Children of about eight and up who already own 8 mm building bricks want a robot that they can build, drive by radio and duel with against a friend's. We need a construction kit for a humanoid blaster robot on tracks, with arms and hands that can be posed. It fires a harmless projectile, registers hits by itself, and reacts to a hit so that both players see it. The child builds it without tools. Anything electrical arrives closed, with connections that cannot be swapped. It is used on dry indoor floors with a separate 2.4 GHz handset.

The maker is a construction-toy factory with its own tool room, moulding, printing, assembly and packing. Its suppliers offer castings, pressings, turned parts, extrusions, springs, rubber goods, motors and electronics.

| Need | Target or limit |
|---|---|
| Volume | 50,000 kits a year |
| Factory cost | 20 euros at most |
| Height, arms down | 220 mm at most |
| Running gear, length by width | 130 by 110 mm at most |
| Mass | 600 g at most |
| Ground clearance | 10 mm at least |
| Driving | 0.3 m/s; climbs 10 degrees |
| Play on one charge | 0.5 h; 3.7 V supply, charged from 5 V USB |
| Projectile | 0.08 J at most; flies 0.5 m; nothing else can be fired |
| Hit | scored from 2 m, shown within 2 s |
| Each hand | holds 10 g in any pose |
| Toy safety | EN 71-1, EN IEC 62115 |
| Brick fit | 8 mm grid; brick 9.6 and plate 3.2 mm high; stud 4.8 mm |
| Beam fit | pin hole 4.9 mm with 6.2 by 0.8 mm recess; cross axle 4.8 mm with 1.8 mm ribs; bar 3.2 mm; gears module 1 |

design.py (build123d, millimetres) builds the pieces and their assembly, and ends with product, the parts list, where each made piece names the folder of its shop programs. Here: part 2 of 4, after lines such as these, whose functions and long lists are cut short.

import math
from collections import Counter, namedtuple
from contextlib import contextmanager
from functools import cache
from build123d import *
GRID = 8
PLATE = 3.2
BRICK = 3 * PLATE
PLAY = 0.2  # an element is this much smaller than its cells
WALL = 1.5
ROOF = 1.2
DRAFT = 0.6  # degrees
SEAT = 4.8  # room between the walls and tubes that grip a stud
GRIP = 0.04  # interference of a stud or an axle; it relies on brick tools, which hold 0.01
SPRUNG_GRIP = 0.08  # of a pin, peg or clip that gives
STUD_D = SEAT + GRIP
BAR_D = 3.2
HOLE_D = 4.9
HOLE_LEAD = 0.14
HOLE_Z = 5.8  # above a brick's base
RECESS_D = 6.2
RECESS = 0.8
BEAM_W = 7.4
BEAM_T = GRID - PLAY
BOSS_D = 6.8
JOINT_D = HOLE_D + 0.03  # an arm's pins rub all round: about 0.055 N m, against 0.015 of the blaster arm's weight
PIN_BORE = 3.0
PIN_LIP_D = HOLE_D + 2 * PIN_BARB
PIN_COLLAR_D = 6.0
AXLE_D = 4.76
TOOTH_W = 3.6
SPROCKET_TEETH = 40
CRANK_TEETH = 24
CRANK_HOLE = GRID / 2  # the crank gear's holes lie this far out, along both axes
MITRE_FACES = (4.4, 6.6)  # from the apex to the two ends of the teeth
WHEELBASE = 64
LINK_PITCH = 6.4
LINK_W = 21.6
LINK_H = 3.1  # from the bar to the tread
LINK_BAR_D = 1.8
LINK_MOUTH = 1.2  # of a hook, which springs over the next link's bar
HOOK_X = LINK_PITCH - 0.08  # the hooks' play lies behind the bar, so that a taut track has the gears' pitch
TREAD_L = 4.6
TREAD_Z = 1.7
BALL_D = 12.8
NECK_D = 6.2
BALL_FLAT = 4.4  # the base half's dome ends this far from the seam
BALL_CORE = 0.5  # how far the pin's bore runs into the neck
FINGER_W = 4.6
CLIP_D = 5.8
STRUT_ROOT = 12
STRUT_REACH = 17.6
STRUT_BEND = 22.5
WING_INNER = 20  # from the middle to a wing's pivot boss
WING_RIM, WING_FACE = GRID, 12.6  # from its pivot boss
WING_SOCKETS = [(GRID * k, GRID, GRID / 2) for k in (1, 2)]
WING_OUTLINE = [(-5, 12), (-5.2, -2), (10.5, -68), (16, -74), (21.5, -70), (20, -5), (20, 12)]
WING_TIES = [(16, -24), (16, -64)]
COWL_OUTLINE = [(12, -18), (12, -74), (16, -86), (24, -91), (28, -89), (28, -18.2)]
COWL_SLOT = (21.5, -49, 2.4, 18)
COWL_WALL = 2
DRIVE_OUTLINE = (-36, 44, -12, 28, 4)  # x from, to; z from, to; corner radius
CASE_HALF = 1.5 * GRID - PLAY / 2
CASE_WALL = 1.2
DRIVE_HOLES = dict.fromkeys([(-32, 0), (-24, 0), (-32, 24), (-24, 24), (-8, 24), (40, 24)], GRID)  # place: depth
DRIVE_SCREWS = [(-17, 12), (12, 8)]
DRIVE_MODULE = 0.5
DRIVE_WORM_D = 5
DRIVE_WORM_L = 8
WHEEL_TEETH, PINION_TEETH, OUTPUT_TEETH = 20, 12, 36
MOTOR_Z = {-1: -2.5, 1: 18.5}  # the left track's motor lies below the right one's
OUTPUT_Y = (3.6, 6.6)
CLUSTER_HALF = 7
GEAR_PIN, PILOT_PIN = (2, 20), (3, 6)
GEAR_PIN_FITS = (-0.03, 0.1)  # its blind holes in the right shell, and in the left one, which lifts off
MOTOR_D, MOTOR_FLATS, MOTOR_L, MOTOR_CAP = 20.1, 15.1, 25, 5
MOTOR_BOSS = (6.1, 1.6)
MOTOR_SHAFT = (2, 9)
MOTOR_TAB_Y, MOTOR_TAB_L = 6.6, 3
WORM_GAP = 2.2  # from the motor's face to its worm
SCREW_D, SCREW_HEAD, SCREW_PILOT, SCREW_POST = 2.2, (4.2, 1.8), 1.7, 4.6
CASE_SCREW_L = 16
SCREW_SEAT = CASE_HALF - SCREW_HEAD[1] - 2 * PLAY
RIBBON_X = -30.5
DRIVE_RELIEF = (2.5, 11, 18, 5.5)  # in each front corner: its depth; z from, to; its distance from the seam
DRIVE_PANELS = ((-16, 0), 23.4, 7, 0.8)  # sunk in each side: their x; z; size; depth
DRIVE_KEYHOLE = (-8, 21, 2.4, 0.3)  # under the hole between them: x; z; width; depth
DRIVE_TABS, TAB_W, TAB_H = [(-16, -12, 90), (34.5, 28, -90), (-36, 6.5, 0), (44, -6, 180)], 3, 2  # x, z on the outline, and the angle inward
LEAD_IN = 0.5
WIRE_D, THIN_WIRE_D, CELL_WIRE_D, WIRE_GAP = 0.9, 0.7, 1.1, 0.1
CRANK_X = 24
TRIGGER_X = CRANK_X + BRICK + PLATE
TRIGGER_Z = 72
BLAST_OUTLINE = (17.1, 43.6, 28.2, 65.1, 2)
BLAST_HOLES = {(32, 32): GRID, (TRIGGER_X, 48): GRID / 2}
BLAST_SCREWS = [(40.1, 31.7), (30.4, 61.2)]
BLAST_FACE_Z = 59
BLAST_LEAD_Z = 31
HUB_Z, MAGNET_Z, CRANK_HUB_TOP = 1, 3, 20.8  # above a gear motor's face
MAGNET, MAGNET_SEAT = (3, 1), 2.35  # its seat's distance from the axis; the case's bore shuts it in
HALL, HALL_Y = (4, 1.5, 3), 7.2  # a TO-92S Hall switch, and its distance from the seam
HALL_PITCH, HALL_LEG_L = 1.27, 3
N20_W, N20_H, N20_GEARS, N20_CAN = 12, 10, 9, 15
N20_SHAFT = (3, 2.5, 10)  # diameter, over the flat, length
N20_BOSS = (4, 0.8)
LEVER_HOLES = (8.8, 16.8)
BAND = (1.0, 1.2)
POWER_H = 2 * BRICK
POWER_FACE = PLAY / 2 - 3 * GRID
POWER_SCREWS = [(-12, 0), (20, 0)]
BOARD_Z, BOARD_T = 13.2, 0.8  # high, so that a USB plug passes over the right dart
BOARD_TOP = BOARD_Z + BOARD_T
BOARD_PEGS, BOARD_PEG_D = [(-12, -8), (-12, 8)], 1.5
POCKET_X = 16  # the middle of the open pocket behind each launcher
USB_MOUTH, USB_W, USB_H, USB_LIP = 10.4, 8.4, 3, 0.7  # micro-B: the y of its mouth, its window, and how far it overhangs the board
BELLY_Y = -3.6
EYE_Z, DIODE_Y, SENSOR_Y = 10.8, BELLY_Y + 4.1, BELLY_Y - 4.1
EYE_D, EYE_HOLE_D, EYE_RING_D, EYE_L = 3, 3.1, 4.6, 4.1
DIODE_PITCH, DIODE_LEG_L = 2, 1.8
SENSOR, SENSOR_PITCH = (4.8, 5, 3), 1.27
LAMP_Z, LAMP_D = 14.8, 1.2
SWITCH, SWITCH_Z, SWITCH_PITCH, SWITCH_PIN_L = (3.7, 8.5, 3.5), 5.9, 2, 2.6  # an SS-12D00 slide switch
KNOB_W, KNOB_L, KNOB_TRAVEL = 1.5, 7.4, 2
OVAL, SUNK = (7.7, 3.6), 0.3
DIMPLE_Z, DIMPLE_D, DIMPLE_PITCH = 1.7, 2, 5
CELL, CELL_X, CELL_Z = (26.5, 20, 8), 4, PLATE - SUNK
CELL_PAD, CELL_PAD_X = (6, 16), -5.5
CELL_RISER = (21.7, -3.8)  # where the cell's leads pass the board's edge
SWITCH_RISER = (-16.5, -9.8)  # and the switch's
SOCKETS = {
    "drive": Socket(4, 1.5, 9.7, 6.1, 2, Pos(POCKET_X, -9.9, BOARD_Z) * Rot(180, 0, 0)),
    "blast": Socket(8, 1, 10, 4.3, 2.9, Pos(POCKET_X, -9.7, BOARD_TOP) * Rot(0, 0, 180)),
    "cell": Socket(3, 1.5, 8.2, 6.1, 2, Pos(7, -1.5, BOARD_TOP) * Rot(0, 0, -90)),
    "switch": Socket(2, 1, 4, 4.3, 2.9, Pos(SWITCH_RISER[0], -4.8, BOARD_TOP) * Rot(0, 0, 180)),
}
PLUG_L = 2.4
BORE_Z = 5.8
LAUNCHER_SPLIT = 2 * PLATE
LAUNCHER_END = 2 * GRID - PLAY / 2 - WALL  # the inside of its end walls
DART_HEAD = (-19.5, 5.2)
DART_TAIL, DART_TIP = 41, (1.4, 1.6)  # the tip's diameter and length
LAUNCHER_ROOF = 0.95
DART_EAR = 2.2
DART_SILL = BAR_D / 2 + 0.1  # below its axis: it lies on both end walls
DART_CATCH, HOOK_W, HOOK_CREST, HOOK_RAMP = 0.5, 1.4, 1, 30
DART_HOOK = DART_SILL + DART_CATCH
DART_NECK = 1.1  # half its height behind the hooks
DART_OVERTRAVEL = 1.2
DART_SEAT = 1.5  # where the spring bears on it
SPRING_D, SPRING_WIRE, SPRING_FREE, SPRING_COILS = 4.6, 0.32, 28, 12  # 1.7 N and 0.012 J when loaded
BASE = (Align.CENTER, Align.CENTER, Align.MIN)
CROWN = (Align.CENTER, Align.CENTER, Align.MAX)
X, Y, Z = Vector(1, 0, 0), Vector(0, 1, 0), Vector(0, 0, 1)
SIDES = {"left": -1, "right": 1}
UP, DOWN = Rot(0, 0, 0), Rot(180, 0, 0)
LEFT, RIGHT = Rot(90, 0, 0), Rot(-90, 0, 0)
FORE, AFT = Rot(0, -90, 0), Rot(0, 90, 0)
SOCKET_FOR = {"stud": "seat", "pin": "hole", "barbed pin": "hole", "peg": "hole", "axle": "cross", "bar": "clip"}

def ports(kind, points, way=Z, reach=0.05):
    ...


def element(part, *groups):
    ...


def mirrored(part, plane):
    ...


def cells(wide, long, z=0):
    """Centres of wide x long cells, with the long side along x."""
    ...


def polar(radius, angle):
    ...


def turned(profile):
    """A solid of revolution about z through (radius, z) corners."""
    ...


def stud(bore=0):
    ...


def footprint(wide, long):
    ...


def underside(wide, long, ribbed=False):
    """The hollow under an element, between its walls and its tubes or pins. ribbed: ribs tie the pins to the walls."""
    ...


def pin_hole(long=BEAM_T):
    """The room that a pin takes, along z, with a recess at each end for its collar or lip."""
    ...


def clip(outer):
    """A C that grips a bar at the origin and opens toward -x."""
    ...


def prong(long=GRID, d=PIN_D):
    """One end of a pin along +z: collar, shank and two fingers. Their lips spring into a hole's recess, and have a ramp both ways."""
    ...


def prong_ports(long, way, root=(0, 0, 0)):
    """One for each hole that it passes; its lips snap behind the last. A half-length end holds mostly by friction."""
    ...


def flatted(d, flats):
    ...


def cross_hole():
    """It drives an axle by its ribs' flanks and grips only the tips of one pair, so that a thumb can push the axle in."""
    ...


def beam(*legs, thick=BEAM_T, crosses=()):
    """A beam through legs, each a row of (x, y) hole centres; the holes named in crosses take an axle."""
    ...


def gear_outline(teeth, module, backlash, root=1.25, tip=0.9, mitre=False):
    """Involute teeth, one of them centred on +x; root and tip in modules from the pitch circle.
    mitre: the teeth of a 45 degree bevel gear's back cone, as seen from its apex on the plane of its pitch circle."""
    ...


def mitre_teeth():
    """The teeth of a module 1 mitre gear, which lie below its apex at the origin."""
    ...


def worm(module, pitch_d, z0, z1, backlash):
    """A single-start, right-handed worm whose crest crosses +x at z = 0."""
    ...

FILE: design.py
def make_gear_40():
    web, rim_r = 1.9, 17.2
    holes = [(sx * a, sy * b) for a, b in ((4, 4), (4, 12), (12, 4)) for sx in (-1, 1) for sy in (-1, 1)]
    crosses = [(0, 0), *[polar(GRID, a) for a in range(0, 360, 90)]]
    with BuildPart() as body:
        with BuildSketch():
            add(gear_outline(SPROCKET_TEETH, 1, 0.15))
            Circle(rim_r, mode=Mode.SUBTRACT)
            Rectangle(2 * rim_r + 1, 1)
            Rectangle(1, 2 * rim_r + 1)
        extrude(amount=TOOTH_W / 2, both=True)
        Cylinder(rim_r + 0.5, web)
        with BuildSketch():
            with Locations(*holes, *crosses):
                Circle(BOSS_D / 2)
            Rectangle(2 * GRID + 6, GRID)
            Rectangle(GRID, 2 * GRID + 6)
        extrude(amount=BEAM_T / 2, both=True)
        with BuildSketch():
            with Locations(*holes):
                Circle(HOLE_D / 2)
            with Locations(*crosses):
                add(cross_hole())
        extrude(amount=GRID, both=True, mode=Mode.SUBTRACT)
    return element(body.part, ports("cross", [(0, 0, 0)]))


def make_gear_24():
    holes = [(sx * CRANK_HOLE, sy * CRANK_HOLE) for sx in (-1, 1) for sy in (-1, 1)]
    with BuildPart() as body:
        extrude(gear_outline(CRANK_TEETH, 1, 0.15), TOOTH_W / 2, both=True)
        with Locations(*holes, (0, 0)):
            Cylinder(BEAM_W / 2 + 0.1, BEAM_T)
        with Locations(*holes):
            add(pin_hole(), mode=Mode.SUBTRACT)
        extrude(cross_hole(), GRID, both=True, mode=Mode.SUBTRACT)
    return element(body.part, ports("cross", [(0, 0, 0)]), ports("hole", holes))


def make_mitre_gear():
    """Its hub reaches the rear box's wall, which takes its thrust."""
    with BuildPart() as body:
        add(mitre_teeth())
        with Locations((0, 0, -CASE_HALF)):
            Cone(BEAM_W / 2 - 0.06, BEAM_W / 2, CASE_HALF - MITRE_FACES[1], align=BASE)
        extrude(cross_hole(), -CASE_HALF, mode=Mode.SUBTRACT)
    return element(body.part, ports("cross", [(0, 0, -GRID)]))


def make_gear_8():
    with BuildPart() as body:
        extrude(gear_outline(8, 1, 0.1, root=0.75, tip=0.7), BEAM_T / 2, both=True)
        extrude(cross_hole(), GRID, both=True, mode=Mode.SUBTRACT)
    return element(body.part, ports("cross", [(0, 0, 0)]))


def make_track_link():
    """Its bar lies along y at the origin; its hooks clip on the ends of the next link's bar."""
    middle, cheek, hook_w, hook_r, slat = LINK_PITCH / 2, 1.0, 1.3, 1.75, 0.9
    inner = TOOTH_W / 2 + 0.3
    outer = inner + cheek + PLAY
    with BuildPart() as body:
        with Locations((middle, 0, TREAD_Z)):
            Box(TREAD_L, LINK_W, slat, align=BASE)
            Cylinder(TREAD_L / 2 - 0.05, LINK_H - TREAD_Z, align=BASE)
            with GridLocations(TREAD_L - 1.4, 0, 2, 1):
                Box(1.4, LINK_W, LINK_H - TREAD_Z, align=BASE)
            Cylinder(1.4, LINK_H, align=BASE, mode=Mode.SUBTRACT)
        with Locations(LEFT):
            Cylinder(LINK_BAR_D / 2, 2 * (outer + hook_w))
        for s in (-1, 1):
            with BuildSketch(Plane.XZ.offset(s * inner)):
                Circle(1.4)
                Polygon((0, -1.2), (4.3, -1.2), (4.3, TREAD_Z), (1, TREAD_Z), (0, 1.2), align=None)
            extrude(amount=s * cheek)
            with Locations((middle, s * (outer - PLAY / 2), -1.2)):
                Box(2.2, 2 * PLAY, TREAD_Z + 1.2, align=BASE)
            with BuildSketch(Plane.XZ.offset(s * outer)):
                Polygon((2.1, -1.2), (HOOK_X, -1.2), (HOOK_X, TREAD_Z), (2.1, TREAD_Z), align=None)
                with Locations((HOOK_X, 0)):
                    Circle(hook_r)
                    Circle((LINK_BAR_D + PLAY) / 2, mode=Mode.SUBTRACT)
                    Rectangle(LINK_MOUTH, 3, align=(Align.CENTER, Align.MAX), mode=Mode.SUBTRACT)
            extrude(amount=s * hook_w)
    return element(body.part)


# ---------------------------------------------------------------- arm and wing elements


def ball_half(slot_turn):
    """A half ball above z = 0, with a friction pin toward +x that reaches over the other half."""
    r, gap = BALL_D / 2, 0.05
    with BuildPart() as neck:
        with Locations(AFT):
            Cylinder(NECK_D / 2, GRID - PLAY / 2, align=BASE)
            Cylinder(PIN_COLLAR_D / 2, GRID, align=BASE)
        with Locations((0, 0, gap)):
            Box(2 * (r + PLAY), GRID, GRID, align=CROWN, mode=Mode.SUBTRACT)
    with BuildPart() as body:
        with Locations(Rot(0, 0, 180)):
            Sphere(r)
        add(turned([(0, -GRID), (GRID, -GRID), (GRID, gap + 0.25), (0, gap)]), mode=Mode.SUBTRACT)
        add(neck.part)
        with Locations(Pos(GRID, 0, 0) * AFT * Rot(0, 0, slot_turn)):
            add(prong(GRID, JOINT_D))
            Cylinder(PIN_BORE / 2, BALL_CORE, align=CROWN, mode=Mode.SUBTRACT)
    return body.part


def make_ball_cap():
    with BuildPart() as body:
        add(ball_half(0))
        with Locations((0, 0, GRID / 2)):
            Cylinder(BEAM_W / 2, BEAM_T / 2, align=BASE)
            add(pin_hole(), mode=Mode.SUBTRACT)
    return element(body.part, prong_ports(GRID, X, root=(GRID, 0, 0)), ports("hole", [(0, 0, GRID / 2)]))


def make_ball_base():
    with BuildPart() as body:
        add(ball_half(90))
        add(turned([(0, BALL_FLAT + PLAY), (GRID, BALL_FLAT - PLAY / 2), (GRID, GRID), (0, GRID)]), mode=Mode.SUBTRACT)
        Cylinder(PIN_COLLAR_D / 2, 1, align=BASE)
        with Locations((0, 0, 1)):
            Cylinder(STUD_D / 2, GRID - 1, align=BASE)
        add(DOWN * Rot(0, 0, 90) * prong(GRID, JOINT_D))
        Cylinder(PIN_BORE / 2, GRID, align=BASE, mode=Mode.SUBTRACT)
    return element(body.part, prong_ports(GRID, X, root=(GRID, 0, 0)), prong_ports(GRID, -Z))


def make_finger():
    """Its clip is at the origin; it reaches toward +x and curls toward -y."""
    knuckle, curl, tip = Vector(11, 2.5), -62, (10.4, 5.2, 6)
    with BuildPart() as body:
        with BuildSketch():
            add(clip(CLIP_D))
            Polygon((2, -1.6), (5.5, -0.2), (knuckle.X, 0.6), (knuckle.X, 4.4), (6, 3.6), (1.8, 1.8), align=None)
        extrude(amount=FINGER_W / 2, both=True)
        with BuildSketch():
            with Locations(Pos(knuckle) * Rot(0, 0, curl) * Pos(tip[0] / 2 - 2, 0)):
                Rectangle(*tip[:2])
        extrude(amount=tip[2] / 2, both=True, taper=DRAFT)
        with Locations(Pos(knuckle) * Rot(0, 0, curl)), Locations((1.3, 0), (5.7, 0)):
            Cylinder(BAR_D / 2, GRID, mode=Mode.SUBTRACT)
    return element(body.part, ports("clip", [(0, 0, 0)]))


def make_wing_strut():
    """Its bend is at the origin; a pin points toward -x, and its eye lies up toward +x."""
    eye = polar(STRUT_REACH, STRUT_BEND)
    with BuildPart() as body:
        for long, angle in ((STRUT_ROOT - PLAY / 2, 180), (STRUT_REACH, STRUT_BEND)):
            with BuildSketch():
                Rectangle(long, BOSS_D, angle, align=(Align.MIN, Align.CENTER))
            extrude(amount=BEAM_T / 2 - PLAY, both=True, taper=DRAFT)
        with BuildSketch():
            with Locations((0, 0), eye):
                Circle(BEAM_T / 2)
        extrude(amount=BEAM_T / 2, both=True, taper=DRAFT)
        with Locations((0, 0), eye):
            add(pin_hole(), mode=Mode.SUBTRACT)
        with BuildSketch(Plane.XY.offset(BEAM_T / 2), Plane.XY.offset(2.8 - BEAM_T / 2)):
            with Locations((-7.4, 0)):
                Rectangle(6.2, 4.2)
            with Locations(Pos(Vector(eye) / 2) * Rot(0, 0, STRUT_BEND)):
                Rectangle(STRUT_REACH - 8.6, 4.2)
        extrude(amount=-2.8, mode=Mode.SUBTRACT)
        with Locations(Pos(-STRUT_ROOT, 0, 0) * FORE):
            Cylinder(PIN_COLLAR_D / 2, 2 * PLAY, align=CROWN)
            add(prong(2 * GRID))  # through two bricks
    return element(body.part, ports("hole", [(0, 0), eye]), prong_ports(2 * GRID, -X, root=(-STRUT_ROOT, 0, 0)))


def wing_window():
    """The opening in a wing's top edge, between its skin and its pin sockets."""
    with BuildPart() as window:
        with BuildSketch(Plane.XZ.offset(-2 * GRID)):
            with Locations((1.5 * GRID - 0.4, (WING_RIM + WING_FACE - WALL) / 2)):
                Rectangle(2 * GRID - 3 * WALL, WING_FACE - WALL - WING_RIM + 0.3)
        extrude(amount=1.5 * GRID - 0.5, taper=DRAFT)
    return window.part


def make_left_wing():
    """Its pivot is the z axis, +z is outward and +y runs up the wing."""
    rim, face, top, sockets = WING_RIM, WING_FACE, 1.5 * GRID, WING_SOCKETS
    with BuildSketch(Plane.XY.offset(rim)) as outline:
        Polygon(*WING_OUTLINE, align=None)
        fillet(outline.vertices().filter_by_position(Axis.Y, -80, -60), 4)
    with BuildSketch(Plane.XY.offset(rim)) as room:
        offset(Plane.XY.offset(-rim) * outline.sketch, -WALL)
    with BuildPart() as body:
        extrude(outline.sketch, face - rim, taper=10)
        extrude(room.sketch, face - rim - WALL, taper=10, mode=Mode.SUBTRACT)
        with BuildSketch(Plane.XY.offset(face - 1)):
            Circle(BEAM_W / 2 + 0.7)
            with Locations(*WING_TIES):
                Circle(BEAM_W / 2)
        extrude(amount=PLAY / 2 + 1 - face, taper=DRAFT)
        with BuildSketch(Plane.XY.offset(rim + PLAY)):
            with Locations((1.5 * GRID, top - PLAY / 2)):
                Rectangle(2 * GRID - PLAY, GRID - RECESS - PLAY, align=(Align.CENTER, Align.MAX))
        extrude(amount=-rim, taper=DRAFT)
        with BuildSketch(Plane.XY.offset(rim + PLAY)):
            with Locations((GRID / 2 + PLAY / 2, top - WALL / 2 - 0.1)):
                Rectangle(2 * GRID - 1, GRID - 2 * RECESS - PLAY, align=(Align.MIN, Align.MAX))
        extrude(amount=face - rim - 1, taper=-DRAFT)
        add(wing_window(), mode=Mode.SUBTRACT)
        with Locations(*[Pos(p) * LEFT for p in sockets]):
            Cylinder(HOLE_D / 2, GRID - 1, mode=Mode.SUBTRACT)
            with Locations((0, 0, -GRID / 2)):
                Cylinder(RECESS_D / 2, 2 * RECESS + PLAY, mode=Mode.SUBTRACT)
        with Locations((0, 0, GRID / 2)):
            add(pin_hole(), mode=Mode.SUBTRACT)
        with Locations((0, 0, rim)):
            Cone(RECESS_D / 2, RECESS_D / 2 + 0.2, face - rim, align=BASE, mode=Mode.SUBTRACT)
        with Locations((0, 0, face)):
            Cone(RECESS_D / 2, GRID / 2, WALL - PLAY, align=CROWN, mode=Mode.SUBTRACT)
        for tie in WING_TIES:
            extrude(Pos(*tie, GRID) * cross_hole(), -2.9, mode=Mode.SUBTRACT)
            with Locations(tie):
                Cone(AXLE_D / 2 + 0.2, AXLE_D / 2 + 0.1, GRID - 2.9, align=BASE, mode=Mode.SUBTRACT)
    return element(body.part, ports("hole", [(0, 0, GRID / 2)]), ports("hole", sockets, Y), ports("cross", [(*p, GRID - 1) for p in WING_TIES]))


def make_right_wing(): return mirrored(make_left_wing(), Plane.XY)


def vault(wall):
    """The cowl's section, run along -y, that far inside its outer face."""
    half, front, back, round_r = WING_INNER - PLAY / 2, COWL_OUTLINE[0][0], COWL_OUTLINE[-1][0] - 0.5, 7
    with BuildSketch(Plane.XZ) as section:
        Polygon((front - wall, wall - half), (back - wall, wall + 0.3 - half), (back - wall, half - 0.3 - wall), (front - wall, half - wall), align=None)
        fillet(section.vertices().group_by(Axis.X)[-1], round_r - wall)
    return extrude(section.sketch, 100, mode=Mode.PRIVATE)


def make_wing_cowl():
    """The curved back panel between the wings, in the wings' own coordinates: it is open toward -x."""
    half = WING_INNER - PLAY / 2
    with BuildPart() as body:
        with BuildSketch():
            Polygon(*COWL_OUTLINE, align=None)
        extrude(amount=half + 1, both=True)
        add(vault(0), mode=Mode.INTERSECT)
        add(vault(COWL_WALL), mode=Mode.SUBTRACT)
        with BuildSketch():
            with Locations(*WING_TIES):
                add(cross_hole())
            with Locations(COWL_SLOT[:2]):
                SlotOverall(COWL_SLOT[3], COWL_SLOT[2], rotation=90)
        extrude(amount=half + 1, both=True, mode=Mode.SUBTRACT)
    return element(body.part, ports("cross", [(*p, half - 1) for p in WING_TIES]))


# ---------------------------------------------------------------- motor cases
# A shell lies in the robot's x and z as its own x and y; its own z points out to the robot's left.


def drive_train(side):
    """Where one track's gear cluster and its motor's face lie: (x, z) each."""
    z = MOTOR_Z[side] - side * (DRIVE_WORM_D + DRIVE_MODULE * WHEEL_TEETH) / 2
    x = WHEELBASE / 2 + side * math.sqrt((DRIVE_MODULE * (PINION_TEETH + OUTPUT_TEETH) / 2) ** 2 - z**2)
    return (x, z), (x - DRIVE_WORM_L / 2 - WORM_GAP, MOTOR_Z[side])


def span(x0, x1, y0, y1, z=0):
    with BuildSketch(Plane.XY.offset(z)) as area:
        with Locations(((x0 + x1) / 2, (y0 + y1) / 2)):
            Rectangle(abs(x1 - x0), abs(y1 - y0))
    return area.sketch


def case_outline(outline, inset):
    x0, x1, y0, y1, corner = outline
    with BuildSketch() as section:
        with Locations(((x0 + x1) / 2, (y0 + y1) / 2)):
            RectangleRounded(x1 - x0 - PLAY - 2 * inset, y1 - y0 - PLAY - 2 * inset, corner - inset)
    return section.sketch


def hole_foot(deep):
    """The inner end of a pin hole's boss, behind which the pin's lips spring out."""
    return CASE_HALF + PLAY - deep + RECESS


def hole_ports(holes):
    return ports("hole", [(*p, 1.5 * GRID - deep / 2) for p, deep in holes.items()])


def case_shell(outline, holes, screws, takes_heads):
    """Half of a case three cells wide, with bosses for its pin holes and screw posts, all still solid."""
    floor = CASE_HALF - CASE_WALL
    with BuildPart() as shell:
        extrude(case_outline(outline, 0), CASE_HALF, taper=DRAFT)
        extrude(case_outline(outline, CASE_WALL), floor, taper=DRAFT, mode=Mode.SUBTRACT)
        for place, d, foot in [(p, BOSS_D + PLAY, hole_foot(deep)) for p, deep in holes.items()] + [(p, SCREW_POST + PLAY, 0) for p in screws]:
            with BuildSketch(Plane.XY.offset(floor + PLAY)):
                with Locations(place):
                    Circle(d / 2)
            extrude(amount=foot - floor - PLAY, taper=DRAFT)
        if takes_heads:
            with Locations(*[(*p, SCREW_SEAT - 1.1) for p in screws]):
                Cylinder(SCREW_POST / 2 + 0.9, floor - SCREW_SEAT + 1.2, align=BASE)
    return shell.part


def case_rib(x0, x1, y0, y1, foot=0):
    """A rib that stands on a shell's floor and ends foot short of the seam."""
    root = CASE_HALF - CASE_WALL + PLAY
    return extrude(span(x0, x1, y0, y1, root), foot - root, taper=DRAFT, mode=Mode.PRIVATE)


def case_holes(holes, screws, takes_heads):
    shank, well, pilot, slant = SCREW_D / 2 + 0.1, SCREW_HEAD[0] / 2 + PLAY, SCREW_PILOT / 2, 0.06
    screw = [(shank + 2 * slant, 0), (shank, SCREW_SEAT), (well - slant, SCREW_SEAT), (well, CASE_HALF)] if takes_heads else [(pilot + slant, 0), (pilot - slant, CASE_HALF - CASE_WALL)]
    r, lip, shoulder = HOLE_D / 2, PIN_LIP_D / 2 + 0.1, CASE_HALF - RECESS

    def bore(deep):
        foot, end = hole_foot(deep), 0 if deep == GRID else CASE_HALF - deep
        return turned([(0, end), (lip + slant, end), (lip, foot), (r + HOLE_LEAD, foot), (r, foot + HOLE_LEAD), (r, shoulder - HOLE_LEAD), (r + HOLE_LEAD, shoulder),
                       (RECESS_D / 2 - slant, shoulder), (RECESS_D / 2, CASE_HALF), (0, CASE_HALF)])

    return [Pos(*p) * bore(deep) for p, deep in holes.items()] + [Pos(*p) * turned([(0, 0), *screw, (0, screw[-1][1])]) for p in screws]


def funnel(d, lead=LEAD_IN):
    """The lead-in of a bore that starts at the origin and runs along +z."""
    return turned([(0, 0), (d / 2 + lead, 0), (d / 2 - 0.1, lead + 0.1), (0, lead + 0.1)])


def seam_tab():
    """A tab on the inside of a wall at x = 0, which reaches over the seam and guides the other shell home."""
    wall, play = PLAY / 2 + CASE_WALL, 0.05
    with BuildPart() as tab:
        add(case_rib(wall / 2, wall + CASE_WALL + PLAY, -TAB_W / 2, TAB_W / 2))
        with BuildSketch(Plane.XZ):
            inner, outer = wall + CASE_WALL + play, wall + play
            Polygon((outer, 0), (outer + play, -TAB_H / 2), (outer + LEAD_IN, -TAB_H), (inner - play, -TAB_H), (inner, 0), align=None)
        extrude(amount=TAB_W / 2 - PLAY, both=True)
    return tab.part


def drive_panels():
    """The sunk panels beside the middle hole of a drive shell, and the keyhole under it."""
    (places, z, size, deep), (key_x, key_z, key_w, key_deep) = DRIVE_PANELS, DRIVE_KEYHOLE
    areas = [span(x - size / 2, x + size / 2, z - size / 2, z + size / 2 - CASE_WALL / 2, CASE_HALF - deep) for x in places]
    areas.append(span(key_x - key_w / 2, key_x + key_w / 2, key_z - key_w, key_z + key_w / 2, CASE_HALF - key_deep))
    return [extrude(area, 1, mode=Mode.PRIVATE) for area in areas]


def drive_relief():
    front, (deep, low, high, y) = DRIVE_OUTLINE[0], DRIVE_RELIEF
    return extrude(span(front - 1, front + deep, low, high, y), GRID, taper=-DRAFT, mode=Mode.PRIVATE)


def drive_shell(takes_heads):
    front, _, bottom, top, _ = DRIVE_OUTLINE
    low, high, rib = bottom + CASE_WALL / 2, top - CASE_WALL / 2, 1.3
    with BuildPart() as shell:
        add(case_shell(DRIVE_OUTLINE, DRIVE_HOLES, DRIVE_SCREWS, takes_heads))
        add(case_rib(front + CASE_WALL / 2, -27.2, 18, 22.5))  # walls of the ribbon's recess
        add(case_rib(-28.7, -27.2, 18, high))
        extrude(span(front - 1, -28.5, 19.3, top + 1), GRID / 2, taper=DRAFT, mode=Mode.SUBTRACT)
        extrude(span(RIBBON_X - WIRE_D / 2, RIBBON_X + WIRE_D / 2, 17, 20), 2 * (WIRE_D + WIRE_GAP), mode=Mode.SUBTRACT)  # holds the ribbon snugly
        places, panel_z, size, deep = DRIVE_PANELS
        for x in places:
            add(case_rib(x - size / 2 - rib, x + size / 2 + rib / 2, panel_z - size / 2 - rib, high, foot=CASE_HALF - deep - CASE_WALL))
        add(drive_panels(), mode=Mode.SUBTRACT)
        if not takes_heads:
            with Locations(*[Pos(x, z) * Rot(0, 0, inward) for x, z, inward in DRIVE_TABS]):
                add(seam_tab())
        deep, relief_low, relief_high, relief_y = DRIVE_RELIEF
        add(case_rib(front + CASE_WALL / 2, front + deep + rib, relief_low - rib, relief_high + rib / 2, foot=relief_y - rib))
        add(drive_relief(), mode=Mode.SUBTRACT)
        post_x, post_y = DRIVE_SCREWS[1]
        add(case_rib(post_x - rib / 2, post_x + rib / 2, low, post_y - SCREW_POST / 2 + 0.3))
        add(case_rib(post_x - rib / 2, post_x + rib / 2, post_y + SCREW_POST / 2 - 0.3, high))
        add(case_rib(-4, -4 + rib, low, 7))
        for side in SIDES.values():
            pin_at, (face, z) = drive_train(side)
            add(case_rib(face, face + rib, z - side * 4.5, high if side > 0 else low))
            add(case_rib(face - MOTOR_L - rib, face - MOTOR_L, z - 3, z + 3, foot=MOTOR_TAB_Y + 1))
            seat = Plane(origin=(face, z, 0), x_dir=Z, z_dir=X)
            extrude(seat * flatted(MOTOR_D + 0.1, MOTOR_FLATS + 0.1), -MOTOR_L, mode=Mode.SUBTRACT)
            with Locations(seat):
                Cylinder(MOTOR_BOSS[0] / 2 + 0.05, 2 * rib + 0.1, mode=Mode.SUBTRACT)
            with Locations((*pin_at, CLUSTER_HALF + PLAY)):
                Cone(2.1, 2.2, CASE_HALF - CLUSTER_HALF - 1, align=BASE)
            with Locations(pin_at):
                Cylinder((GEAR_PIN[0] + GEAR_PIN_FITS[takes_heads]) / 2, GEAR_PIN[1] / 2 + PLAY, align=BASE, mode=Mode.SUBTRACT)
            with Locations((*pin_at, CLUSTER_HALF + PLAY)):
                add(funnel(GEAR_PIN[0]), mode=Mode.SUBTRACT)
        with Locations((WHEELBASE / 2, 0, OUTPUT_Y[1] + PLAY)):
            Cone(BEAM_W / 2 + 1.3, BEAM_W / 2 + 1.4, CASE_HALF - OUTPUT_Y[1] - 1, align=BASE)
            Cone((BEAM_W + PLAY) / 2, (BEAM_W + PLAY) / 2 + 0.08, GRID, align=BASE, mode=Mode.SUBTRACT)
            add(funnel(BEAM_W + PLAY), mode=Mode.SUBTRACT)
        add(case_holes(DRIVE_HOLES, DRIVE_SCREWS, takes_heads), mode=Mode.SUBTRACT)
    return element(shell.part, hole_ports(DRIVE_HOLES))


def make_left_drive_shell(): return drive_shell(takes_heads=True)
def make_right_drive_shell(): return mirrored(drive_shell(takes_heads=False), Plane.XY)


def make_drive_worm():
    with BuildPart() as body:
        add(worm(DRIVE_MODULE, DRIVE_WORM_D, WORM_GAP, WORM_GAP + DRIVE_WORM_L, 0.16))
        Cylinder((MOTOR_SHAFT[0] - GRIP) / 2, MOTOR_SHAFT[1], align=BASE, mode=Mode.SUBTRACT)  # blind: it is pressed on until the shaft bottoms
        with Locations((0, 0, WORM_GAP)):
            add(funnel(MOTOR_SHAFT[0], 0.3), mode=Mode.SUBTRACT)
    return element(body.part)


def make_gear_cluster():
    with BuildPart() as body:
        extrude(gear_outline(WHEEL_TEETH, DRIVE_MODULE, 0.06, tip=0.7), 1.1, both=True)
        extrude(gear_outline(PINION_TEETH, DRIVE_MODULE, 0.08), CLUSTER_HALF)
        with Locations((0, 0, -CLUSTER_HALF)):
            Cone(1.95, 2.05, CLUSTER_HALF, align=BASE)
        Cylinder(GEAR_PIN[0] / 2 + 0.06, 2 * CLUSTER_HALF, mode=Mode.SUBTRACT)
        with Locations(Pos(0, 0, -CLUSTER_HALF), Pos(0, 0, CLUSTER_HALF) * DOWN):
            add(funnel(GEAR_PIN[0] + 0.1, 0.3), mode=Mode.SUBTRACT)
    return element(body.part)


def make_output_gear():
    """The two stand back to back on a pilot pin, which keeps the upper one upright until its shell is on."""
    r, bore, deep = BEAM_W / 2, PILOT_PIN[0] / 2 + 0.05, PILOT_PIN[1] / 2 + PLAY / 2
    hub = [(r - 0.06, PLAY / 2), (r, OUTPUT_Y[0]), (r, OUTPUT_Y[1]), (r - 0.06, CASE_HALF - LEAD_IN), (r - LEAD_IN, CASE_HALF)]
    with BuildPart() as body:
        extrude(Plane.XY.offset(OUTPUT_Y[0]) * gear_outline(OUTPUT_TEETH, DRIVE_MODULE, 0.08, tip=0.8), OUTPUT_Y[1] - OUTPUT_Y[0])
        add(turned([(0, PLAY / 2), *hub, (0, CASE_HALF)]))
        Cylinder(bore, deep, align=BASE, mode=Mode.SUBTRACT)
        with Locations((0, 0, PLAY / 2)):
            add(funnel(2 * bore, 0.3), mode=Mode.SUBTRACT)
        extrude(Plane.XY.offset(GRID / 2) * cross_hole(), GRID, mode=Mode.SUBTRACT)
    return element(body.part, ports("cross", [(0, 0, GRID)]))


def dowel(d, long):
    with BuildPart() as body:
        Cylinder(d / 2, long, align=BASE)
        chamfer(body.edges().filter_by(GeomType.CIRCLE), d / 10)
    return element(body.part)


def make_gear_pin(): return dowel(*GEAR_PIN)
def make_pilot_pin(): return dowel(*PILOT_PIN)


def tapping_screw(long):
    r, (head_d, head_h) = SCREW_D / 2, SCREW_HEAD
    with BuildPart() as body:
        add(turned([(0, -long), (0.2, -long), (r, 1.8 - long), (r, 0), (head_d / 2, 0), (head_d / 2, 1), (1.4, head_h), (0, head_h)]))
        with Locations((0, 0, head_h)), PolarLocations(0, 2, 0, 180):
            Box(2.2, 0.5, 1.1, align=CROWN, mode=Mode.SUBTRACT)
    return element(body.part)


def make_case_screw(): return tapping_screw(CASE_SCREW_L)


def make_track_motor():
    with BuildPart() as body:
        extrude(flatted(MOTOR_D, MOTOR_FLATS), MOTOR_CAP - MOTOR_L)
        fillet(body.faces().sort_by(Axis.Z)[-1].edges(), 0.9)
        extrude(flatted(MOTOR_D - 1, MOTOR_FLATS - 1), -MOTOR_L)
        Cylinder(MOTOR_BOSS[0] / 2, MOTOR_BOSS[1], align=BASE)
        Cylinder(MOTOR_SHAFT[0] / 2 + 0.02, 2 * MOTOR_BOSS[1] + 2, mode=Mode.SUBTRACT)
        with Locations((0, 0, -MOTOR_L)):
            Cylinder(MOTOR_BOSS[0] / 2, MOTOR_TAB_L / 2, align=CROWN)
            with GridLocations(2 * MOTOR_TAB_Y, 0, 2, 1):
                Box(0.4, 2, MOTOR_TAB_L, align=CROWN)
    return element(body.part)


def make_track_motor_shaft():
    with BuildPart() as body:
        with Locations((0, 0, MOTOR_SHAFT[1])):
            Cylinder(MOTOR_SHAFT[0] / 2, MOTOR_SHAFT[1] + MOTOR_BOSS[1] + 0.9, align=CROWN)
        chamfer(body.edges().group_by(Axis.Z)[-1], 0.2)
    return element(body.part)


def blast_shell(takes_heads):
    front, back, bottom, top, _ = BLAST_OUTLINE
    end, rib, inset = BLAST_FACE_Z - N20_GEARS - N20_CAN, 1.3, CASE_WALL / 2
    (corner_x, corner_z), (post_x, post_z) = BLAST_SCREWS
    with BuildPart() as shell:
        add(case_shell(BLAST_OUTLINE, BLAST_HOLES, BLAST_SCREWS, takes_heads))
        add(case_rib(front + inset, back - inset, BLAST_FACE_Z - rib, BLAST_FACE_Z + rib))
        add(case_rib(front + inset, back - inset, end + 5, end + 5 + rib + 0.4))
        add(case_rib(post_x - rib / 2, post_x + rib / 2, post_z, top - inset))
        add(case_rib(corner_x, back - CASE_WALL + PLAY, bottom + CASE_WALL - PLAY, corner_z))
        for x in (CRANK_X, TRIGGER_X):
            seat, slot = Plane(origin=(x, BLAST_FACE_Z, 0), x_dir=Z, z_dir=Y), (HALL[0] + PLAY) / 2
            add(case_rib(x - slot - rib, x + slot + rib, end - rib, end, foot=3))
            if not takes_heads:  # the Hall switch's cradle
                for u in (-slot - 1.1, -0.55, slot):
                    add(case_rib(x + u - PLAY / 2, x + u + 1.1 + PLAY / 2, BLAST_FACE_Z, top - inset, foot=HALL_Y - HALL[1] / 2))
            with Locations(seat):
                Cylinder(BEAM_W / 2 + PLAY, GRID, align=BASE, mode=Mode.SUBTRACT)
            extrude(span(x - N20_H / 2 - 0.1, x + N20_H / 2 + 0.1, BLAST_FACE_Z - N20_GEARS, BLAST_FACE_Z + 0.07), N20_W / 2 + 0.05, taper=DRAFT, mode=Mode.SUBTRACT)
            extrude(seat * flatted(N20_W + 0.1, N20_H + 0.1), -N20_GEARS - N20_CAN, mode=Mode.SUBTRACT)
            channel = span(x - slot, x + slot, end - rib - PLAY, BLAST_FACE_Z + MAGNET_Z + HALL[2] / 2 + PLAY / 2)  # for the Hall switch and its leads
            extrude(channel, HALL_Y + HALL[1] / 2, taper=DRAFT, mode=Mode.SUBTRACT)
        lead = SOCKETS["blast"].poles * (THIN_WIRE_D + WIRE_GAP)
        extrude(span(front - 1, front + 2, BLAST_LEAD_Z - THIN_WIRE_D / 2, BLAST_LEAD_Z + THIN_WIRE_D / 2), lead / 2, mode=Mode.SUBTRACT)  # holds the lead snugly
        add(case_holes(BLAST_HOLES, BLAST_SCREWS, takes_heads), mode=Mode.SUBTRACT)
    return element(shell.part, hole_ports(BLAST_HOLES))


def make_left_blast_shell(): return blast_shell(takes_heads=True)
def make_right_blast_shell(): return mirrored(blast_shell(takes_heads=False), Plane.XY)


def make_blast_motor():
    end = -N20_GEARS - N20_CAN
    with BuildPart() as body:
        Box(N20_W, N20_H, 1.5, align=CROWN)
        with Locations((0, 0, 1 - N20_GEARS)):
            Box(N20_W, N20_H, 1, align=CROWN)
        with Locations(*[(s * (N20_W / 2 - 1.1), s * (1.1 - N20_H / 2), -0.5) for s in (-1, 1)]):
            Cylinder(1, N20_GEARS - 1, align=CROWN)
        with Locations((-1.8, -1.8, 0.8 - N20_GEARS)):
            Cylinder(2.9, 3.2, align=BASE)
        Cylinder(N20_BOSS[0] / 2, N20_BOSS[1], align=BASE)
        Cylinder(N20_SHAFT[0] / 2 + 0.03, 4, mode=Mode.SUBTRACT)
        extrude(Plane.XY.offset(-N20_GEARS) * flatted(N20_W, N20_H), -N20_CAN)
        with Locations((0, 0, end)):
            Cylinder(2.5, 1, align=CROWN)
            with GridLocations(GRID, 0, 2, 1):
                Box(0.4, 1.8, MOTOR_TAB_L, align=CROWN)
    return element(body.part)


def d_section(less=0):
    d, flat, _ = N20_SHAFT
    with BuildSketch() as section:
        Circle((d - less) / 2)
        with Locations((0, flat - (d + less) / 2)):
            Rectangle(d, d, align=(Align.CENTER, Align.MIN), mode=Mode.SUBTRACT)
    return section.sketch


def make_blast_motor_shaft():
    with BuildPart() as body:
        with Locations((0, 0, -4.5)):
            Cylinder(N20_SHAFT[0] / 2, 5.5, align=BASE)
            Cylinder(3.4, 2.8, align=BASE)  # its last gear
        extrude(d_section(), N20_SHAFT[2])
    return element(body.part)


def magnet_places(count):
    return [Rot(0, 0, 360 / count * k) * Pos(MAGNET_SEAT, 0, MAGNET_Z) * AFT for k in range(count)]


def motor_hub_rooms(magnets):
    """A hub's D bore, which stops on the end of the shaft's flat, with its lead-in; and the magnets' pockets."""
    bore = extrude(d_section(GRIP), N20_SHAFT[2] + PLAY, mode=Mode.PRIVATE)
    pocket = Cylinder((MAGNET[0] - SPRUNG_GRIP) / 2, 2 * MAGNET[1], align=BASE, mode=Mode.PRIVATE)
    lead = extrude(Plane.XY.offset(HUB_Z) * d_section(-0.6), 0.4, taper=45, mode=Mode.PRIVATE)
    return [bore, lead, *[place * pocket for place in magnet_places(magnets)]]


def make_crank_hub():
    """It joins its gear motor to the crank's axle; its magnet tells when the hammer is drawn back."""
    with BuildPart() as body:
        with Locations((0, 0, HUB_Z)):
            Cylinder(BEAM_W / 2, CRANK_HUB_TOP - HUB_Z, align=BASE)
        add(motor_hub_rooms(1), mode=Mode.SUBTRACT)
        Cone(0.9, 0.8, CRANK_HUB_TOP, align=BASE, mode=Mode.SUBTRACT)
        extrude(Plane.XY.offset(CRANK_HUB_TOP) * cross_hole(), -6, mode=Mode.SUBTRACT)
    return element(body.part, ports("cross", [(0, 0, CRANK_HUB_TOP - 3)]))


def make_mitre_pinion():
    """Its two magnets tell when both trigger arms are clear of the darts: once before each shot."""
    apex = TRIGGER_Z - BLAST_FACE_Z
    with BuildPart() as body:
        with Locations((0, 0, apex)):
            add(mitre_teeth())
        with Locations((0, 0, HUB_Z)):
            Cone(BEAM_W / 2 - 0.06, BEAM_W / 2, apex - MITRE_FACES[1] - HUB_Z, align=BASE)
        add(motor_hub_rooms(2), mode=Mode.SUBTRACT)
    return element(body.part)


def make_magnet():
    with BuildPart() as body:
        Cylinder(MAGNET[0] / 2, MAGNET[1], align=BASE)
        chamfer(body.edges().filter_by(GeomType.CIRCLE), 0.15)
    return element(body.part)


def make_hall_switch():
    with BuildPart() as body:
        Box(*HALL)
        chamfer(body.edges().filter_by(Axis.Z).group_by(Axis.Y)[0], HALL[1] / 2)
        with Locations((0, 0, -HALL[2] / 2)), GridLocations(HALL_PITCH, 0, 3, 1):
            Box(0.4, 0.4, HALL_LEG_L, align=CROWN)
    return element(body.part)


def make_trigger_arm():
    with BuildPart() as body:
        add(beam([(0, 0), *[(x, 0) for x in LEVER_HOLES]], crosses=[(0, 0)]))
        with Locations((sum(LEVER_HOLES) / 2, 0, -BEAM_T / 2)):
            Box(BAND[1] + PLAY, 2 * GRID, ROOF, align=BASE, mode=Mode.SUBTRACT)  # groove for the band
    return element(body.part, ports("cross", [(0, 0, 0)]), ports("hole", [(x, 0, 0) for x in LEVER_HOLES]))


def make_band():
    """Stretched round a trigger arm and the bricks on it."""
    low, mid, high, back = ROOF - BEAM_T / 2, GRID - BEAM_T / 2, GRID + BEAM_T / 2, HOLE_Z + PLATE
    with BuildSketch(Plane.YZ) as core:
        Polygon((HOLE_Z - BRICK, low), (BEAM_W / 2, low), (back, mid), (back, high), (HOLE_Z - BRICK, high), align=None)
    with BuildPart() as body:
        extrude(offset(core.sketch, BAND[0], mode=Mode.PRIVATE), BAND[1] / 2, both=True)
        extrude(core.sketch, BAND[1], both=True, mode=Mode.SUBTRACT)
    return element(body.part)


# ---------------------------------------------------------------- power box

POWER_CELLS = [p for p in cells(3, 6) if p[0] > -2 * GRID or p[1] < GRID]


def power_outline(inset):
    """Three cells by six, less the front right one."""
    x, y = 3 * GRID - inset, 1.5 * GRID - inset
    with BuildSketch() as outline:
        Polygon((-x, -y), (x, -y), (x, y), (GRID - x, y), (GRID - x, y - GRID), (-x, y - GRID), align=None)
    return outline.sketch


def belly(depth=0):
    """The plane of the box's front, that far in: x runs up, y across and z out."""
    return Plane((POWER_FACE + depth, 0, 0), x_dir=Z, z_dir=-X)


def belly_rooms():
    """The holes and sunk faces in the cover's front: for the diode, the sensor, the charge lamp and the switch."""
    rooms = []
    for y, z, d, deep in ((DIODE_Y, EYE_Z, EYE_HOLE_D, WALL), (SENSOR_Y, EYE_Z, EYE_HOLE_D, WALL), (BELLY_Y, LAMP_Z, LAMP_D, WALL), (SENSOR_Y, EYE_Z, EYE_RING_D, SUNK)):
        with BuildSketch(belly(deep)) as hole:
            with Locations((z, y)):
                Circle(d / 2)
        rooms.append(extrude(hole.sketch, GRID, mode=Mode.PRIVATE))
    with BuildSketch(belly(SUNK)) as oval:
        with Locations((SWITCH_Z, BELLY_Y)):
            SlotOverall(*OVAL, rotation=90)
    return [*rooms, extrude(oval.sketch, GRID, mode=Mode.PRIVATE)]


def dimples():
    with BuildSketch(belly(SUNK)) as dots:
        with Locations((DIMPLE_Z, BELLY_Y)), GridLocations(0, DIMPLE_PITCH, 1, 3):
            Circle(DIMPLE_D / 2)
    return extrude(dots.sketch, GRID, mode=Mode.PRIVATE)


def side_window(s):
    """The left one passes the two motor plugs, the right one the USB plug."""
    wide, low, high = (USB_W, 0, USB_H) if s > 0 else (SOCKETS["blast"].wide + 0.8, -BOARD_T - SOCKETS["drive"].high - PLAY, SOCKETS["blast"].high + PLAY)
    with BuildPart() as window:
        with Locations((POCKET_X, s * (CASE_HALF - WALL + GRID / 2), BOARD_TOP + low)):
            Box(wide, GRID, high - low, align=BASE)
    return window.part

def make_power_base():
    """It carries the switch, the cell and the board, whose plugs all lie open until the cover goes on."""
    (high, wide, deep), notch = SWITCH, KNOB_W + KNOB_TRAVEL + PLAY
    front = POWER_FACE + CASE_WALL + PLAY / 2
    with BuildPart() as body:
        extrude(power_outline(PLAY / 2), PLATE, taper=DRAFT)
        extrude(Pos(GRID / 2, 0) * underside(3, 5), PLATE - ROOF, mode=Mode.SUBTRACT)
        extrude(Pos(-2.5 * GRID, -GRID / 2) * underside(2, 1), PLATE - ROOF, mode=Mode.SUBTRACT)
        add(dimples(), mode=Mode.SUBTRACT)
        with Locations((CELL_X, 0, CELL_Z)):
            Box(CELL[0] + PLAY, CELL[1] + PLAY, SUNK, align=BASE, mode=Mode.SUBTRACT)
        extrude(span(front + PLAY / 2, front + deep + ROOF, BELLY_Y - wide / 2 - ROOF, BELLY_Y + wide / 2 + ROOF, PLATE), high, taper=DRAFT)  # the switch's cradle
        extrude(span(front - 1, front + deep - GRIP, BELLY_Y - (wide - GRIP) / 2, BELLY_Y + (wide - GRIP) / 2, SWITCH_Z - high / 2), high, mode=Mode.SUBTRACT)
        extrude(span(front, front + GRID, BELLY_Y - wide / 3, BELLY_Y + wide / 3, SWITCH_Z - high / 2), high, mode=Mode.SUBTRACT)
        extrude(span(POWER_FACE + SUNK, front - PLAY / 4, BELLY_Y - notch / 2, BELLY_Y + notch / 2, PLATE), SWITCH_Z - KNOB_W / 2 - PLAY - PLATE)  # closes the knob's notch
        with Locations(*[(*p, PLATE) for p in POWER_SCREWS]):
            Cone(SCREW_POST / 2 + 0.1, SCREW_POST / 2, BOARD_Z - PLATE, align=BASE)
        with Locations(*POWER_SCREWS):
            Cone(SCREW_D / 2 + 0.25, SCREW_D / 2 + 0.1, BOARD_Z, align=BASE, mode=Mode.SUBTRACT)
        with Locations(*BOARD_PEGS):
            peg = BOARD_PEG_D / 2
            add(turned([(0, PLATE), (1.6, PLATE), (1.5, BOARD_Z), (peg, BOARD_Z), (peg, BOARD_TOP + 0.3), (peg - 0.3, BOARD_TOP + 0.8), (0, BOARD_TOP + 0.8)]))
    return element(body.part, ports("seat", POWER_CELLS))


def make_power_cover():
    ceiling, notch = POWER_H - ROOF, KNOB_W + KNOB_TRAVEL + 2 * PLAY
    tops = [(x, y, POWER_H) for x, y, _ in POWER_CELLS]
    with BuildPart() as body:
        extrude(Plane.XY.offset(PLATE) * power_outline(PLAY / 2), POWER_H - PLATE, taper=DRAFT)
        extrude(Plane.XY.offset(PLATE) * power_outline(PLAY / 2 + CASE_WALL), ceiling - PLATE, taper=DRAFT, mode=Mode.SUBTRACT)
        with Locations(*[(*p, BOARD_TOP) for p in POWER_SCREWS]):
            Cone(2.1, 2.15, ceiling - BOARD_TOP + PLAY, align=BASE)
            Cylinder(SCREW_PILOT / 2, PLATE - ROOF + CASE_SCREW_L + PLAY - BOARD_TOP, align=BASE, mode=Mode.SUBTRACT)
        extrude(span(POWER_FACE - 1, POWER_FACE + 2, BELLY_Y - notch / 2, BELLY_Y + notch / 2, SWITCH_Z + KNOB_W / 2 + PLAY), -GRID, taper=-DRAFT, mode=Mode.SUBTRACT)
        add(belly_rooms(), mode=Mode.SUBTRACT)
        add([side_window(s) for s in SIDES.values()], mode=Mode.SUBTRACT)
        with Locations(*tops):
            add(stud())
    return element(body.part, ports("stud", tops))


def make_board():
    with BuildPart() as body:
        with BuildSketch():
            add(power_outline(PLAY / 2 + CASE_WALL + 0.3))
            with Locations((POCKET_X, USB_MOUTH)):
                Rectangle(USB_W, 2 * USB_LIP, mode=Mode.SUBTRACT)
            with Locations(Vector(CELL_RISER) + X):
                RectangleRounded(4, 3.4, 0.5, mode=Mode.SUBTRACT)
            with Locations(SWITCH_RISER):
                RectangleRounded(2.6, 2.2, 0.5, mode=Mode.SUBTRACT)
            with Locations(*POWER_SCREWS):
                Circle(SCREW_D / 2 + 0.1, mode=Mode.SUBTRACT)
            with Locations(*BOARD_PEGS):
                Circle(BOARD_PEG_D / 2 + 0.05, mode=Mode.SUBTRACT)
        extrude(amount=BOARD_T)
    return element(body.part)


def make_cell():
    with BuildPart() as body:
        Box(*CELL, align=BASE)
        fillet(body.edges().filter_by(Axis.X), 2)
    return element(body.part)


def make_cell_pad():  # as it lies squeezed between cell and board
    with BuildPart() as body:
        Box(*CELL_PAD, BOARD_Z - CELL_Z - CELL[2], align=BASE)
    return element(body.part)


def make_infrared_diode():
    """A 3 mm diode that looks along +z from its flange; its legs are bent up to the board."""
    with BuildPart() as body:
        Cylinder(EYE_D / 2, EYE_L, align=BASE)
        fillet(body.edges().sort_by(Axis.Z)[-1], EYE_D / 2 - 0.2)
        Cylinder(EYE_D / 2 + 0.3, 0.8, align=CROWN)
        with GridLocations(0, DIODE_PITCH, 1, 2):
            Box(0.5, 0.5, DIODE_LEG_L, align=CROWN)
            with Locations((0, 0, -DIODE_LEG_L)):
                Box(BOARD_Z - EYE_Z, 0.5, 0.5, align=(Align.MIN, Align.CENTER, Align.MIN))
    return element(body.part)


def make_hit_sensor():
    """A side-looking receiver module that looks along +z from its back; its +x side, with its pads, lies on the board."""
    with BuildPart() as body:
        Cylinder(EYE_D / 2, EYE_L, align=BASE)
        fillet(body.edges().sort_by(Axis.Z)[-1], 1)
        Box(*SENSOR, align=BASE)
    return element(body.part)


def make_power_switch():
    """Its face lies on z = 0, and its knob slides along y."""
    with BuildPart() as body:
        Box(*SWITCH, align=CROWN)
        Box(KNOB_W + 0.1, KNOB_W + KNOB_TRAVEL, 2, align=CROWN, mode=Mode.SUBTRACT)
        with Locations((0, 0, -2)):
            Box(KNOB_W + 1.1, KNOB_W + KNOB_TRAVEL + 2, 1.5, align=BASE, mode=Mode.SUBTRACT)
        with Locations((0, 0, -SWITCH[2])), GridLocations(0, SWITCH_PITCH, 1, 3):
            Box(0.3, 0.6, SWITCH_PIN_L, align=CROWN)
    return element(body.part)


def make_power_switch_knob():
    with BuildPart() as body:
        with Locations((0, 0, -1.95)):
            Box(KNOB_W + 1, KNOB_W + 2, 1.4, align=BASE)
            Box(KNOB_W, KNOB_W, KNOB_L + 1.95, align=BASE)
        chamfer(body.edges().group_by(Axis.Z)[-1], 0.2)
    return element(body.part)


def plug_nose(size, less=0):
    """The keyed part of a plug, in a socket that stands on z = 0 with its mouth on y = 0."""
    with BuildSketch(Plane.XZ) as section:
        with Locations((0, size.high / 2)):
            Rectangle(size.poles * size.pitch + 0.6 - less, size.high - 1 - less)
        with Locations((-size.pitch / 2, size.high - 0.5)):
            Rectangle(0.6 - less, 0.4 - less)
    return extrude(section.sketch, size.deep - 1.5, mode=Mode.PRIVATE)


def socket(size):
    with BuildPart() as body:
        Box(size.wide, size.deep, size.high, align=(Align.CENTER, Align.MAX, Align.MIN))
        add(plug_nose(size, GRIP), mode=Mode.SUBTRACT)
    return element(body.part)


def plug(size):
    with BuildPart() as body:
        add(plug_nose(size))
        with Locations((0, 0, size.high / 2)):
            Box(size.wide - 1, PLUG_L, size.high - PLAY, align=(Align.CENTER, Align.MIN, Align.CENTER))
    return element(body.part)


def make_drive_socket(): return socket(SOCKETS["drive"])
def make_blast_socket(): return socket(SOCKETS["blast"])
def make_cell_socket(): return socket(SOCKETS["cell"])
def make_switch_socket(): return socket(SOCKETS["switch"])
def make_drive_plug(): return plug(SOCKETS["drive"])
def make_blast_plug(): return plug(SOCKETS["blast"])
def make_cell_plug(): return plug(SOCKETS["cell"])
def make_switch_plug(): return plug(SOCKETS["switch"])


# ---------------------------------------------------------------- dart launcher


def launcher_tabs(more):
    """The lid's four tabs, which sit in notches of the side walls."""
    with BuildSketch() as tabs:
        with GridLocations(2 * GRID, SEAT + WALL + more, 2, 2):
            Rectangle(4 + more, WALL - PLAY + 2 * more + 2 * more)
    return tabs.sketch


def make_launcher_body():
    floor = PLATE - PLAY
    with BuildPart() as body:
        extrude(footprint(1, 4), LAUNCHER_SPLIT, taper=DRAFT)
        extrude(underside(1, 4), floor - 1.1, mode=Mode.SUBTRACT)
        extrude(span(-LAUNCHER_END, LAUNCHER_END, -SEAT / 2, SEAT / 2, LAUNCHER_SPLIT), floor - LAUNCHER_SPLIT, taper=DRAFT, mode=Mode.SUBTRACT)
        for x, half, low in ((-2 * GRID, DART_SILL, BORE_Z - DART_SILL), (-2 * GRID, DART_EAR + 0.15, BORE_Z - 1.1), (2 * GRID, DART_SILL, BORE_Z - DART_SILL)):
            extrude(span(x - 2, x + 2, -half, half, LAUNCHER_SPLIT), low - LAUNCHER_SPLIT, taper=DRAFT, mode=Mode.SUBTRACT)
        extrude(Plane.XY.offset(LAUNCHER_SPLIT) * launcher_tabs(0.1), -1.2, mode=Mode.SUBTRACT)
    return element(body.part, ports("seat", cells(1, 4)))


def hook_face():
    """Where a dart's hook meets the drafted front wall."""
    return (LAUNCHER_SPLIT - BORE_Z + DART_HOOK) * math.tan(math.radians(DRAFT)) - LAUNCHER_END


def make_launcher_lid():
    """Its ramp meets the dart's upper hook as the dart is pushed past the sill, and so forces the lower hook down behind it."""
    roof, foot, slope = BRICK - LAUNCHER_ROOF, BORE_Z + BAR_D / 2 + PLAY, math.tan(math.radians(HOOK_RAMP))
    crest_x, crest_z = hook_face() + HOOK_CREST + DART_OVERTRAVEL, BORE_Z + BAR_D / 2 + DART_CATCH  # of the dart at the end of its overtravel, lying on the sill
    top_x, foot_x = (crest_x + (crest_z - z) / slope for z in (roof, foot))
    with BuildPart() as body:
        extrude(Plane.XY.offset(LAUNCHER_SPLIT) * footprint(1, 4), PLATE, taper=DRAFT)
        extrude(span(-LAUNCHER_END, LAUNCHER_END, -SEAT / 2, SEAT / 2, LAUNCHER_SPLIT), roof - LAUNCHER_SPLIT, mode=Mode.SUBTRACT)
        # In front a keyhole lets the dart's ears and hooks out, but not the spring; behind, a notch keeps its tail down
        for end, half, top in ((-1, DART_EAR + 0.15, foot + 0.1), (-1, HOOK_W / 2 + 0.55, roof), (1, DART_SILL, foot)):
            extrude(span(end * 2 * GRID, 0, -half, half, LAUNCHER_SPLIT), top - LAUNCHER_SPLIT, mode=Mode.SUBTRACT)
        with BuildSketch(Plane.XZ):
            Polygon((top_x, roof), (foot_x, foot), (foot_x + 1, foot), (foot_x + 1, roof), align=None)
        extrude(amount=HOOK_W / 2 + 0.3, both=True)
        extrude(Plane.XY.offset(LAUNCHER_SPLIT) * launcher_tabs(0), -1.1)
        with Locations(*cells(1, 4, BRICK)):
            add(stud())
    return element(body.part, ports("stud", cells(1, 4, BRICK)))


def make_launcher_spring():
    with BuildPart() as body:
        Cylinder(SPRING_D / 2, LAUNCHER_END - DART_SEAT, align=BASE)
        Cylinder(SPRING_D / 2 - SPRING_WIRE, LAUNCHER_END - DART_SEAT, align=BASE, mode=Mode.SUBTRACT)
    return element(body.part)


def make_dart():
    """It goes in either way up, and its ears key it against any other. 1 N down on its tail tips the lower hook out over the sill."""
    (head_x, head_d), (tip_d, tip_l), r, face = DART_HEAD, DART_TIP, BAR_D / 2, hook_face()
    neck_x = face + HOOK_CREST + (DART_HOOK - DART_NECK) / math.tan(math.radians(HOOK_RAMP))
    with BuildPart() as hooks:
        add(AFT * turned([(0, face), (DART_HOOK, face), (DART_HOOK, face + HOOK_CREST), (DART_NECK, neck_x), (0, neck_x)]))
        Box(4 * GRID, HOOK_W, GRID, mode=Mode.INTERSECT)
    with BuildPart() as body:
        add(AFT * turned([(0, head_x), (r, head_x), (r, 2 * GRID), (r - 0.25, DART_TAIL - tip_l), (tip_d / 2, DART_TAIL), (0, DART_TAIL)]))
        with Locations(Pos(head_x, 0, 0) * AFT):
            Sphere(head_d / 2)
        with BuildSketch(Plane.XZ):  # flats that pass under the lid's ramp
            Polygon((face + HOOK_CREST, r + PLAY), (neck_x, DART_NECK), (LAUNCHER_END + GRID, r + 0.15), align=None)
            mirror(about=Plane.XZ)
        extrude(amount=r, both=True, mode=Mode.SUBTRACT)
        add(hooks.part)
        with Locations((DART_SEAT - 1, 0, 0)):
            Box(2, 2 * DART_EAR, 1)  # the ears that the spring pushes
    return element(body.part)


# ---------------------------------------------------------------- the kit

BLUE, BLACK, WHITE, GREY, DARK, TAN, RED = "Blue", "Black", "White", "Grey", "Dark grey", "Tan", "Red"
FINISH = {BLUE: "#1470c8 plastic", BLACK: "#1b1b1d plastic", WHITE: "#f2f0ea plastic", GREY: "#a3a4a8 plastic",
          DARK: "#545559 plastic", TAN: "#d9c79c plastic", RED: "#b81410 clear plastic"}
ACETAL_WORDS = {"pin", "axle", "link", "ball", "worm", "gear", "sleeve", "strut", "pivot", "trigger", "peg", "hammer", "hub", "pinion"}
CUT_PIECES = {
    "Board": {"folder": "board", "material": "FR4", "finish": "green plastic"},
    "Launcher spring": {"folder": "launcher_spring", "material": "spring steel", "finish": "steel"},
}
MOTOR_130 = "small brushed DC motor 130 with a knurled shaft, 3.7 V, 13000 rpm, 1.5 A at stall"
MOTOR_N20 = "N20 gear motor with a 3 mm D shaft, 3.7 V, 60 rpm, 0.6 A at stall"
SLIDE_SWITCH = "slide switch SS-12D00, SPDT, 8.5 x 3.7, 2 mm travel, long lever"
BOUGHT = {
    "Track motor": {"bought": MOTOR_130, "material": "steel", "finish": "zinc steel", "grams": 16.6},
    "Track motor shaft": {"bought": MOTOR_130, "material": "steel", "finish": "steel", "grams": 0.27},
    "Blast motor": {"bought": MOTOR_N20, "material": "steel", "finish": "zinc steel", "grams": 8.5},
    "Blast motor shaft": {"bought": MOTOR_N20, "material": "steel", "finish": "steel", "grams": 1.5},
    "Gear pin": {"bought": "ISO2338 {}x{}".format(*GEAR_PIN)},
    "Case screw": {"bought": f"TAPPING {SCREW_D}x{CASE_SCREW_L}"},
    "Pilot pin": {"bought": "ISO2338 {}x{}".format(*PILOT_PIN)},
    "Magnet": {"bought": "MAGNET {}x{}".format(*MAGNET)},
    "Hall switch": {"bought": "unipolar Hall switch, TO-92S, 2.5 to 5.5 V, 6 mT", "material": "epoxy", "finish": "black plastic", "grams": 0.1},
    "Power switch": {"bought": SLIDE_SWITCH, "material": "steel", "finish": "blackened steel", "grams": 0.25},
    "Power switch knob": {"bought": SLIDE_SWITCH, "material": "acetal (POM)", "finish": "black plastic", "grams": 0.04},
    "Cell pad": {"bought": "self-adhesive EVA foam pad 6 x 16 x 2.5", "material": "foam", "finish": "black rubber", "grams": 0.03},
    "Cell": {"bought": "lithium polymer pouch cell 802025, 3.7 V, 400 mAh, 15 C, with protection board and thermistor", "material": "foil pouch, lithium polymer", "finish": "silver foil", "grams": 9},
    "Infrared diode": {"bought": "infrared LED 3 mm, 940 nm, 1.3 V, 100 mA", "material": "epoxy", "finish": "clear", "grams": 0.1},
    "Hit sensor": {"bought": "infrared receiver module, 38 kHz, 2.5 to 5.5 V, side-looking", "material": "epoxy", "finish": "black plastic", "grams": 0.15},
    "Drive socket": {"bought": "keyed socket Molex Pico-Lock 504050-0491, 4 poles, 3 A", "material": "PA6", "finish": "black plastic", "grams": 0.15},
    "Drive plug": {"bought": "keyed crimp plug Molex Pico-Lock 504051-0401, 4 poles, 3 A", "material": "PA6", "finish": "black plastic", "grams": 0.1},
    "Cell socket": {"bought": "keyed socket Molex Pico-Lock 504050-0391, 3 poles, 3 A", "material": "PA6", "finish": "black plastic", "grams": 0.12},
    "Cell plug": {"bought": "keyed crimp plug Molex Pico-Lock 504051-0301, 3 poles, 3 A", "material": "PA6", "finish": "black plastic", "grams": 0.08},
    "Blast socket": {"bought": "keyed socket JST SM08B-SRSS-TB, 8 poles, 1 A", "material": "PA6", "finish": "white plastic", "grams": 0.15},
    "Blast plug": {"bought": "keyed crimp plug JST SHR-08V-S, 8 poles, 1 A", "material": "PA6", "finish": "white plastic", "grams": 0.1},
    "Switch socket": {"bought": "keyed socket JST SM02B-SRSS-TB, 2 poles, 1 A", "material": "PA6", "finish": "white plastic", "grams": 0.06},
    "Switch plug": {"bought": "keyed crimp plug JST SHR-02V-S, 2 poles, 1 A", "material": "PA6", "finish": "white plastic", "grams": 0.04},
    "Band": {"bought": "silicone band 12 x 1.2", "material": "silicone", "finish": "white rubber", "grams": 0.1},
}

Copy = namedtuple("Copy", "name piece place body ports corners")


def rounded(v, digits=3):
    return [round(c, digits) + 0.0 for c in v]


def direction(place, v):
    return (place * Pos(v)).position - place.position


def couplings(a, b):
    """Each plug of copy a that sits in a socket of copy b: its kind, and the way in which b comes off."""
    if any(max(p[k] for p in a.corners) < min(p[k] for p in b.corners) or max(p[k] for p in b.corners) < min(p[k] for p in a.corners) for k in range(3)):
        return
    for plug_port in (p for p in a.ports if p.kind in SOCKET_FOR):
        for socket_port in (p for p in b.ports if p.kind == SOCKET_FOR[plug_port.kind]):
            apart = socket_port.at - plug_port.at
            along = apart.dot(plug_port.way)
            if abs(along) <= plug_port.reach and apart.cross(plug_port.way).length < 0.05 and abs(socket_port.way.dot(plug_port.way)) > 0.99:
                off = {"axle": plug_port.way * math.copysign(1, along), "bar": direction(b.place, X)}
                yield plug_port.kind, off.get(plug_port.kind, plug_port.way)
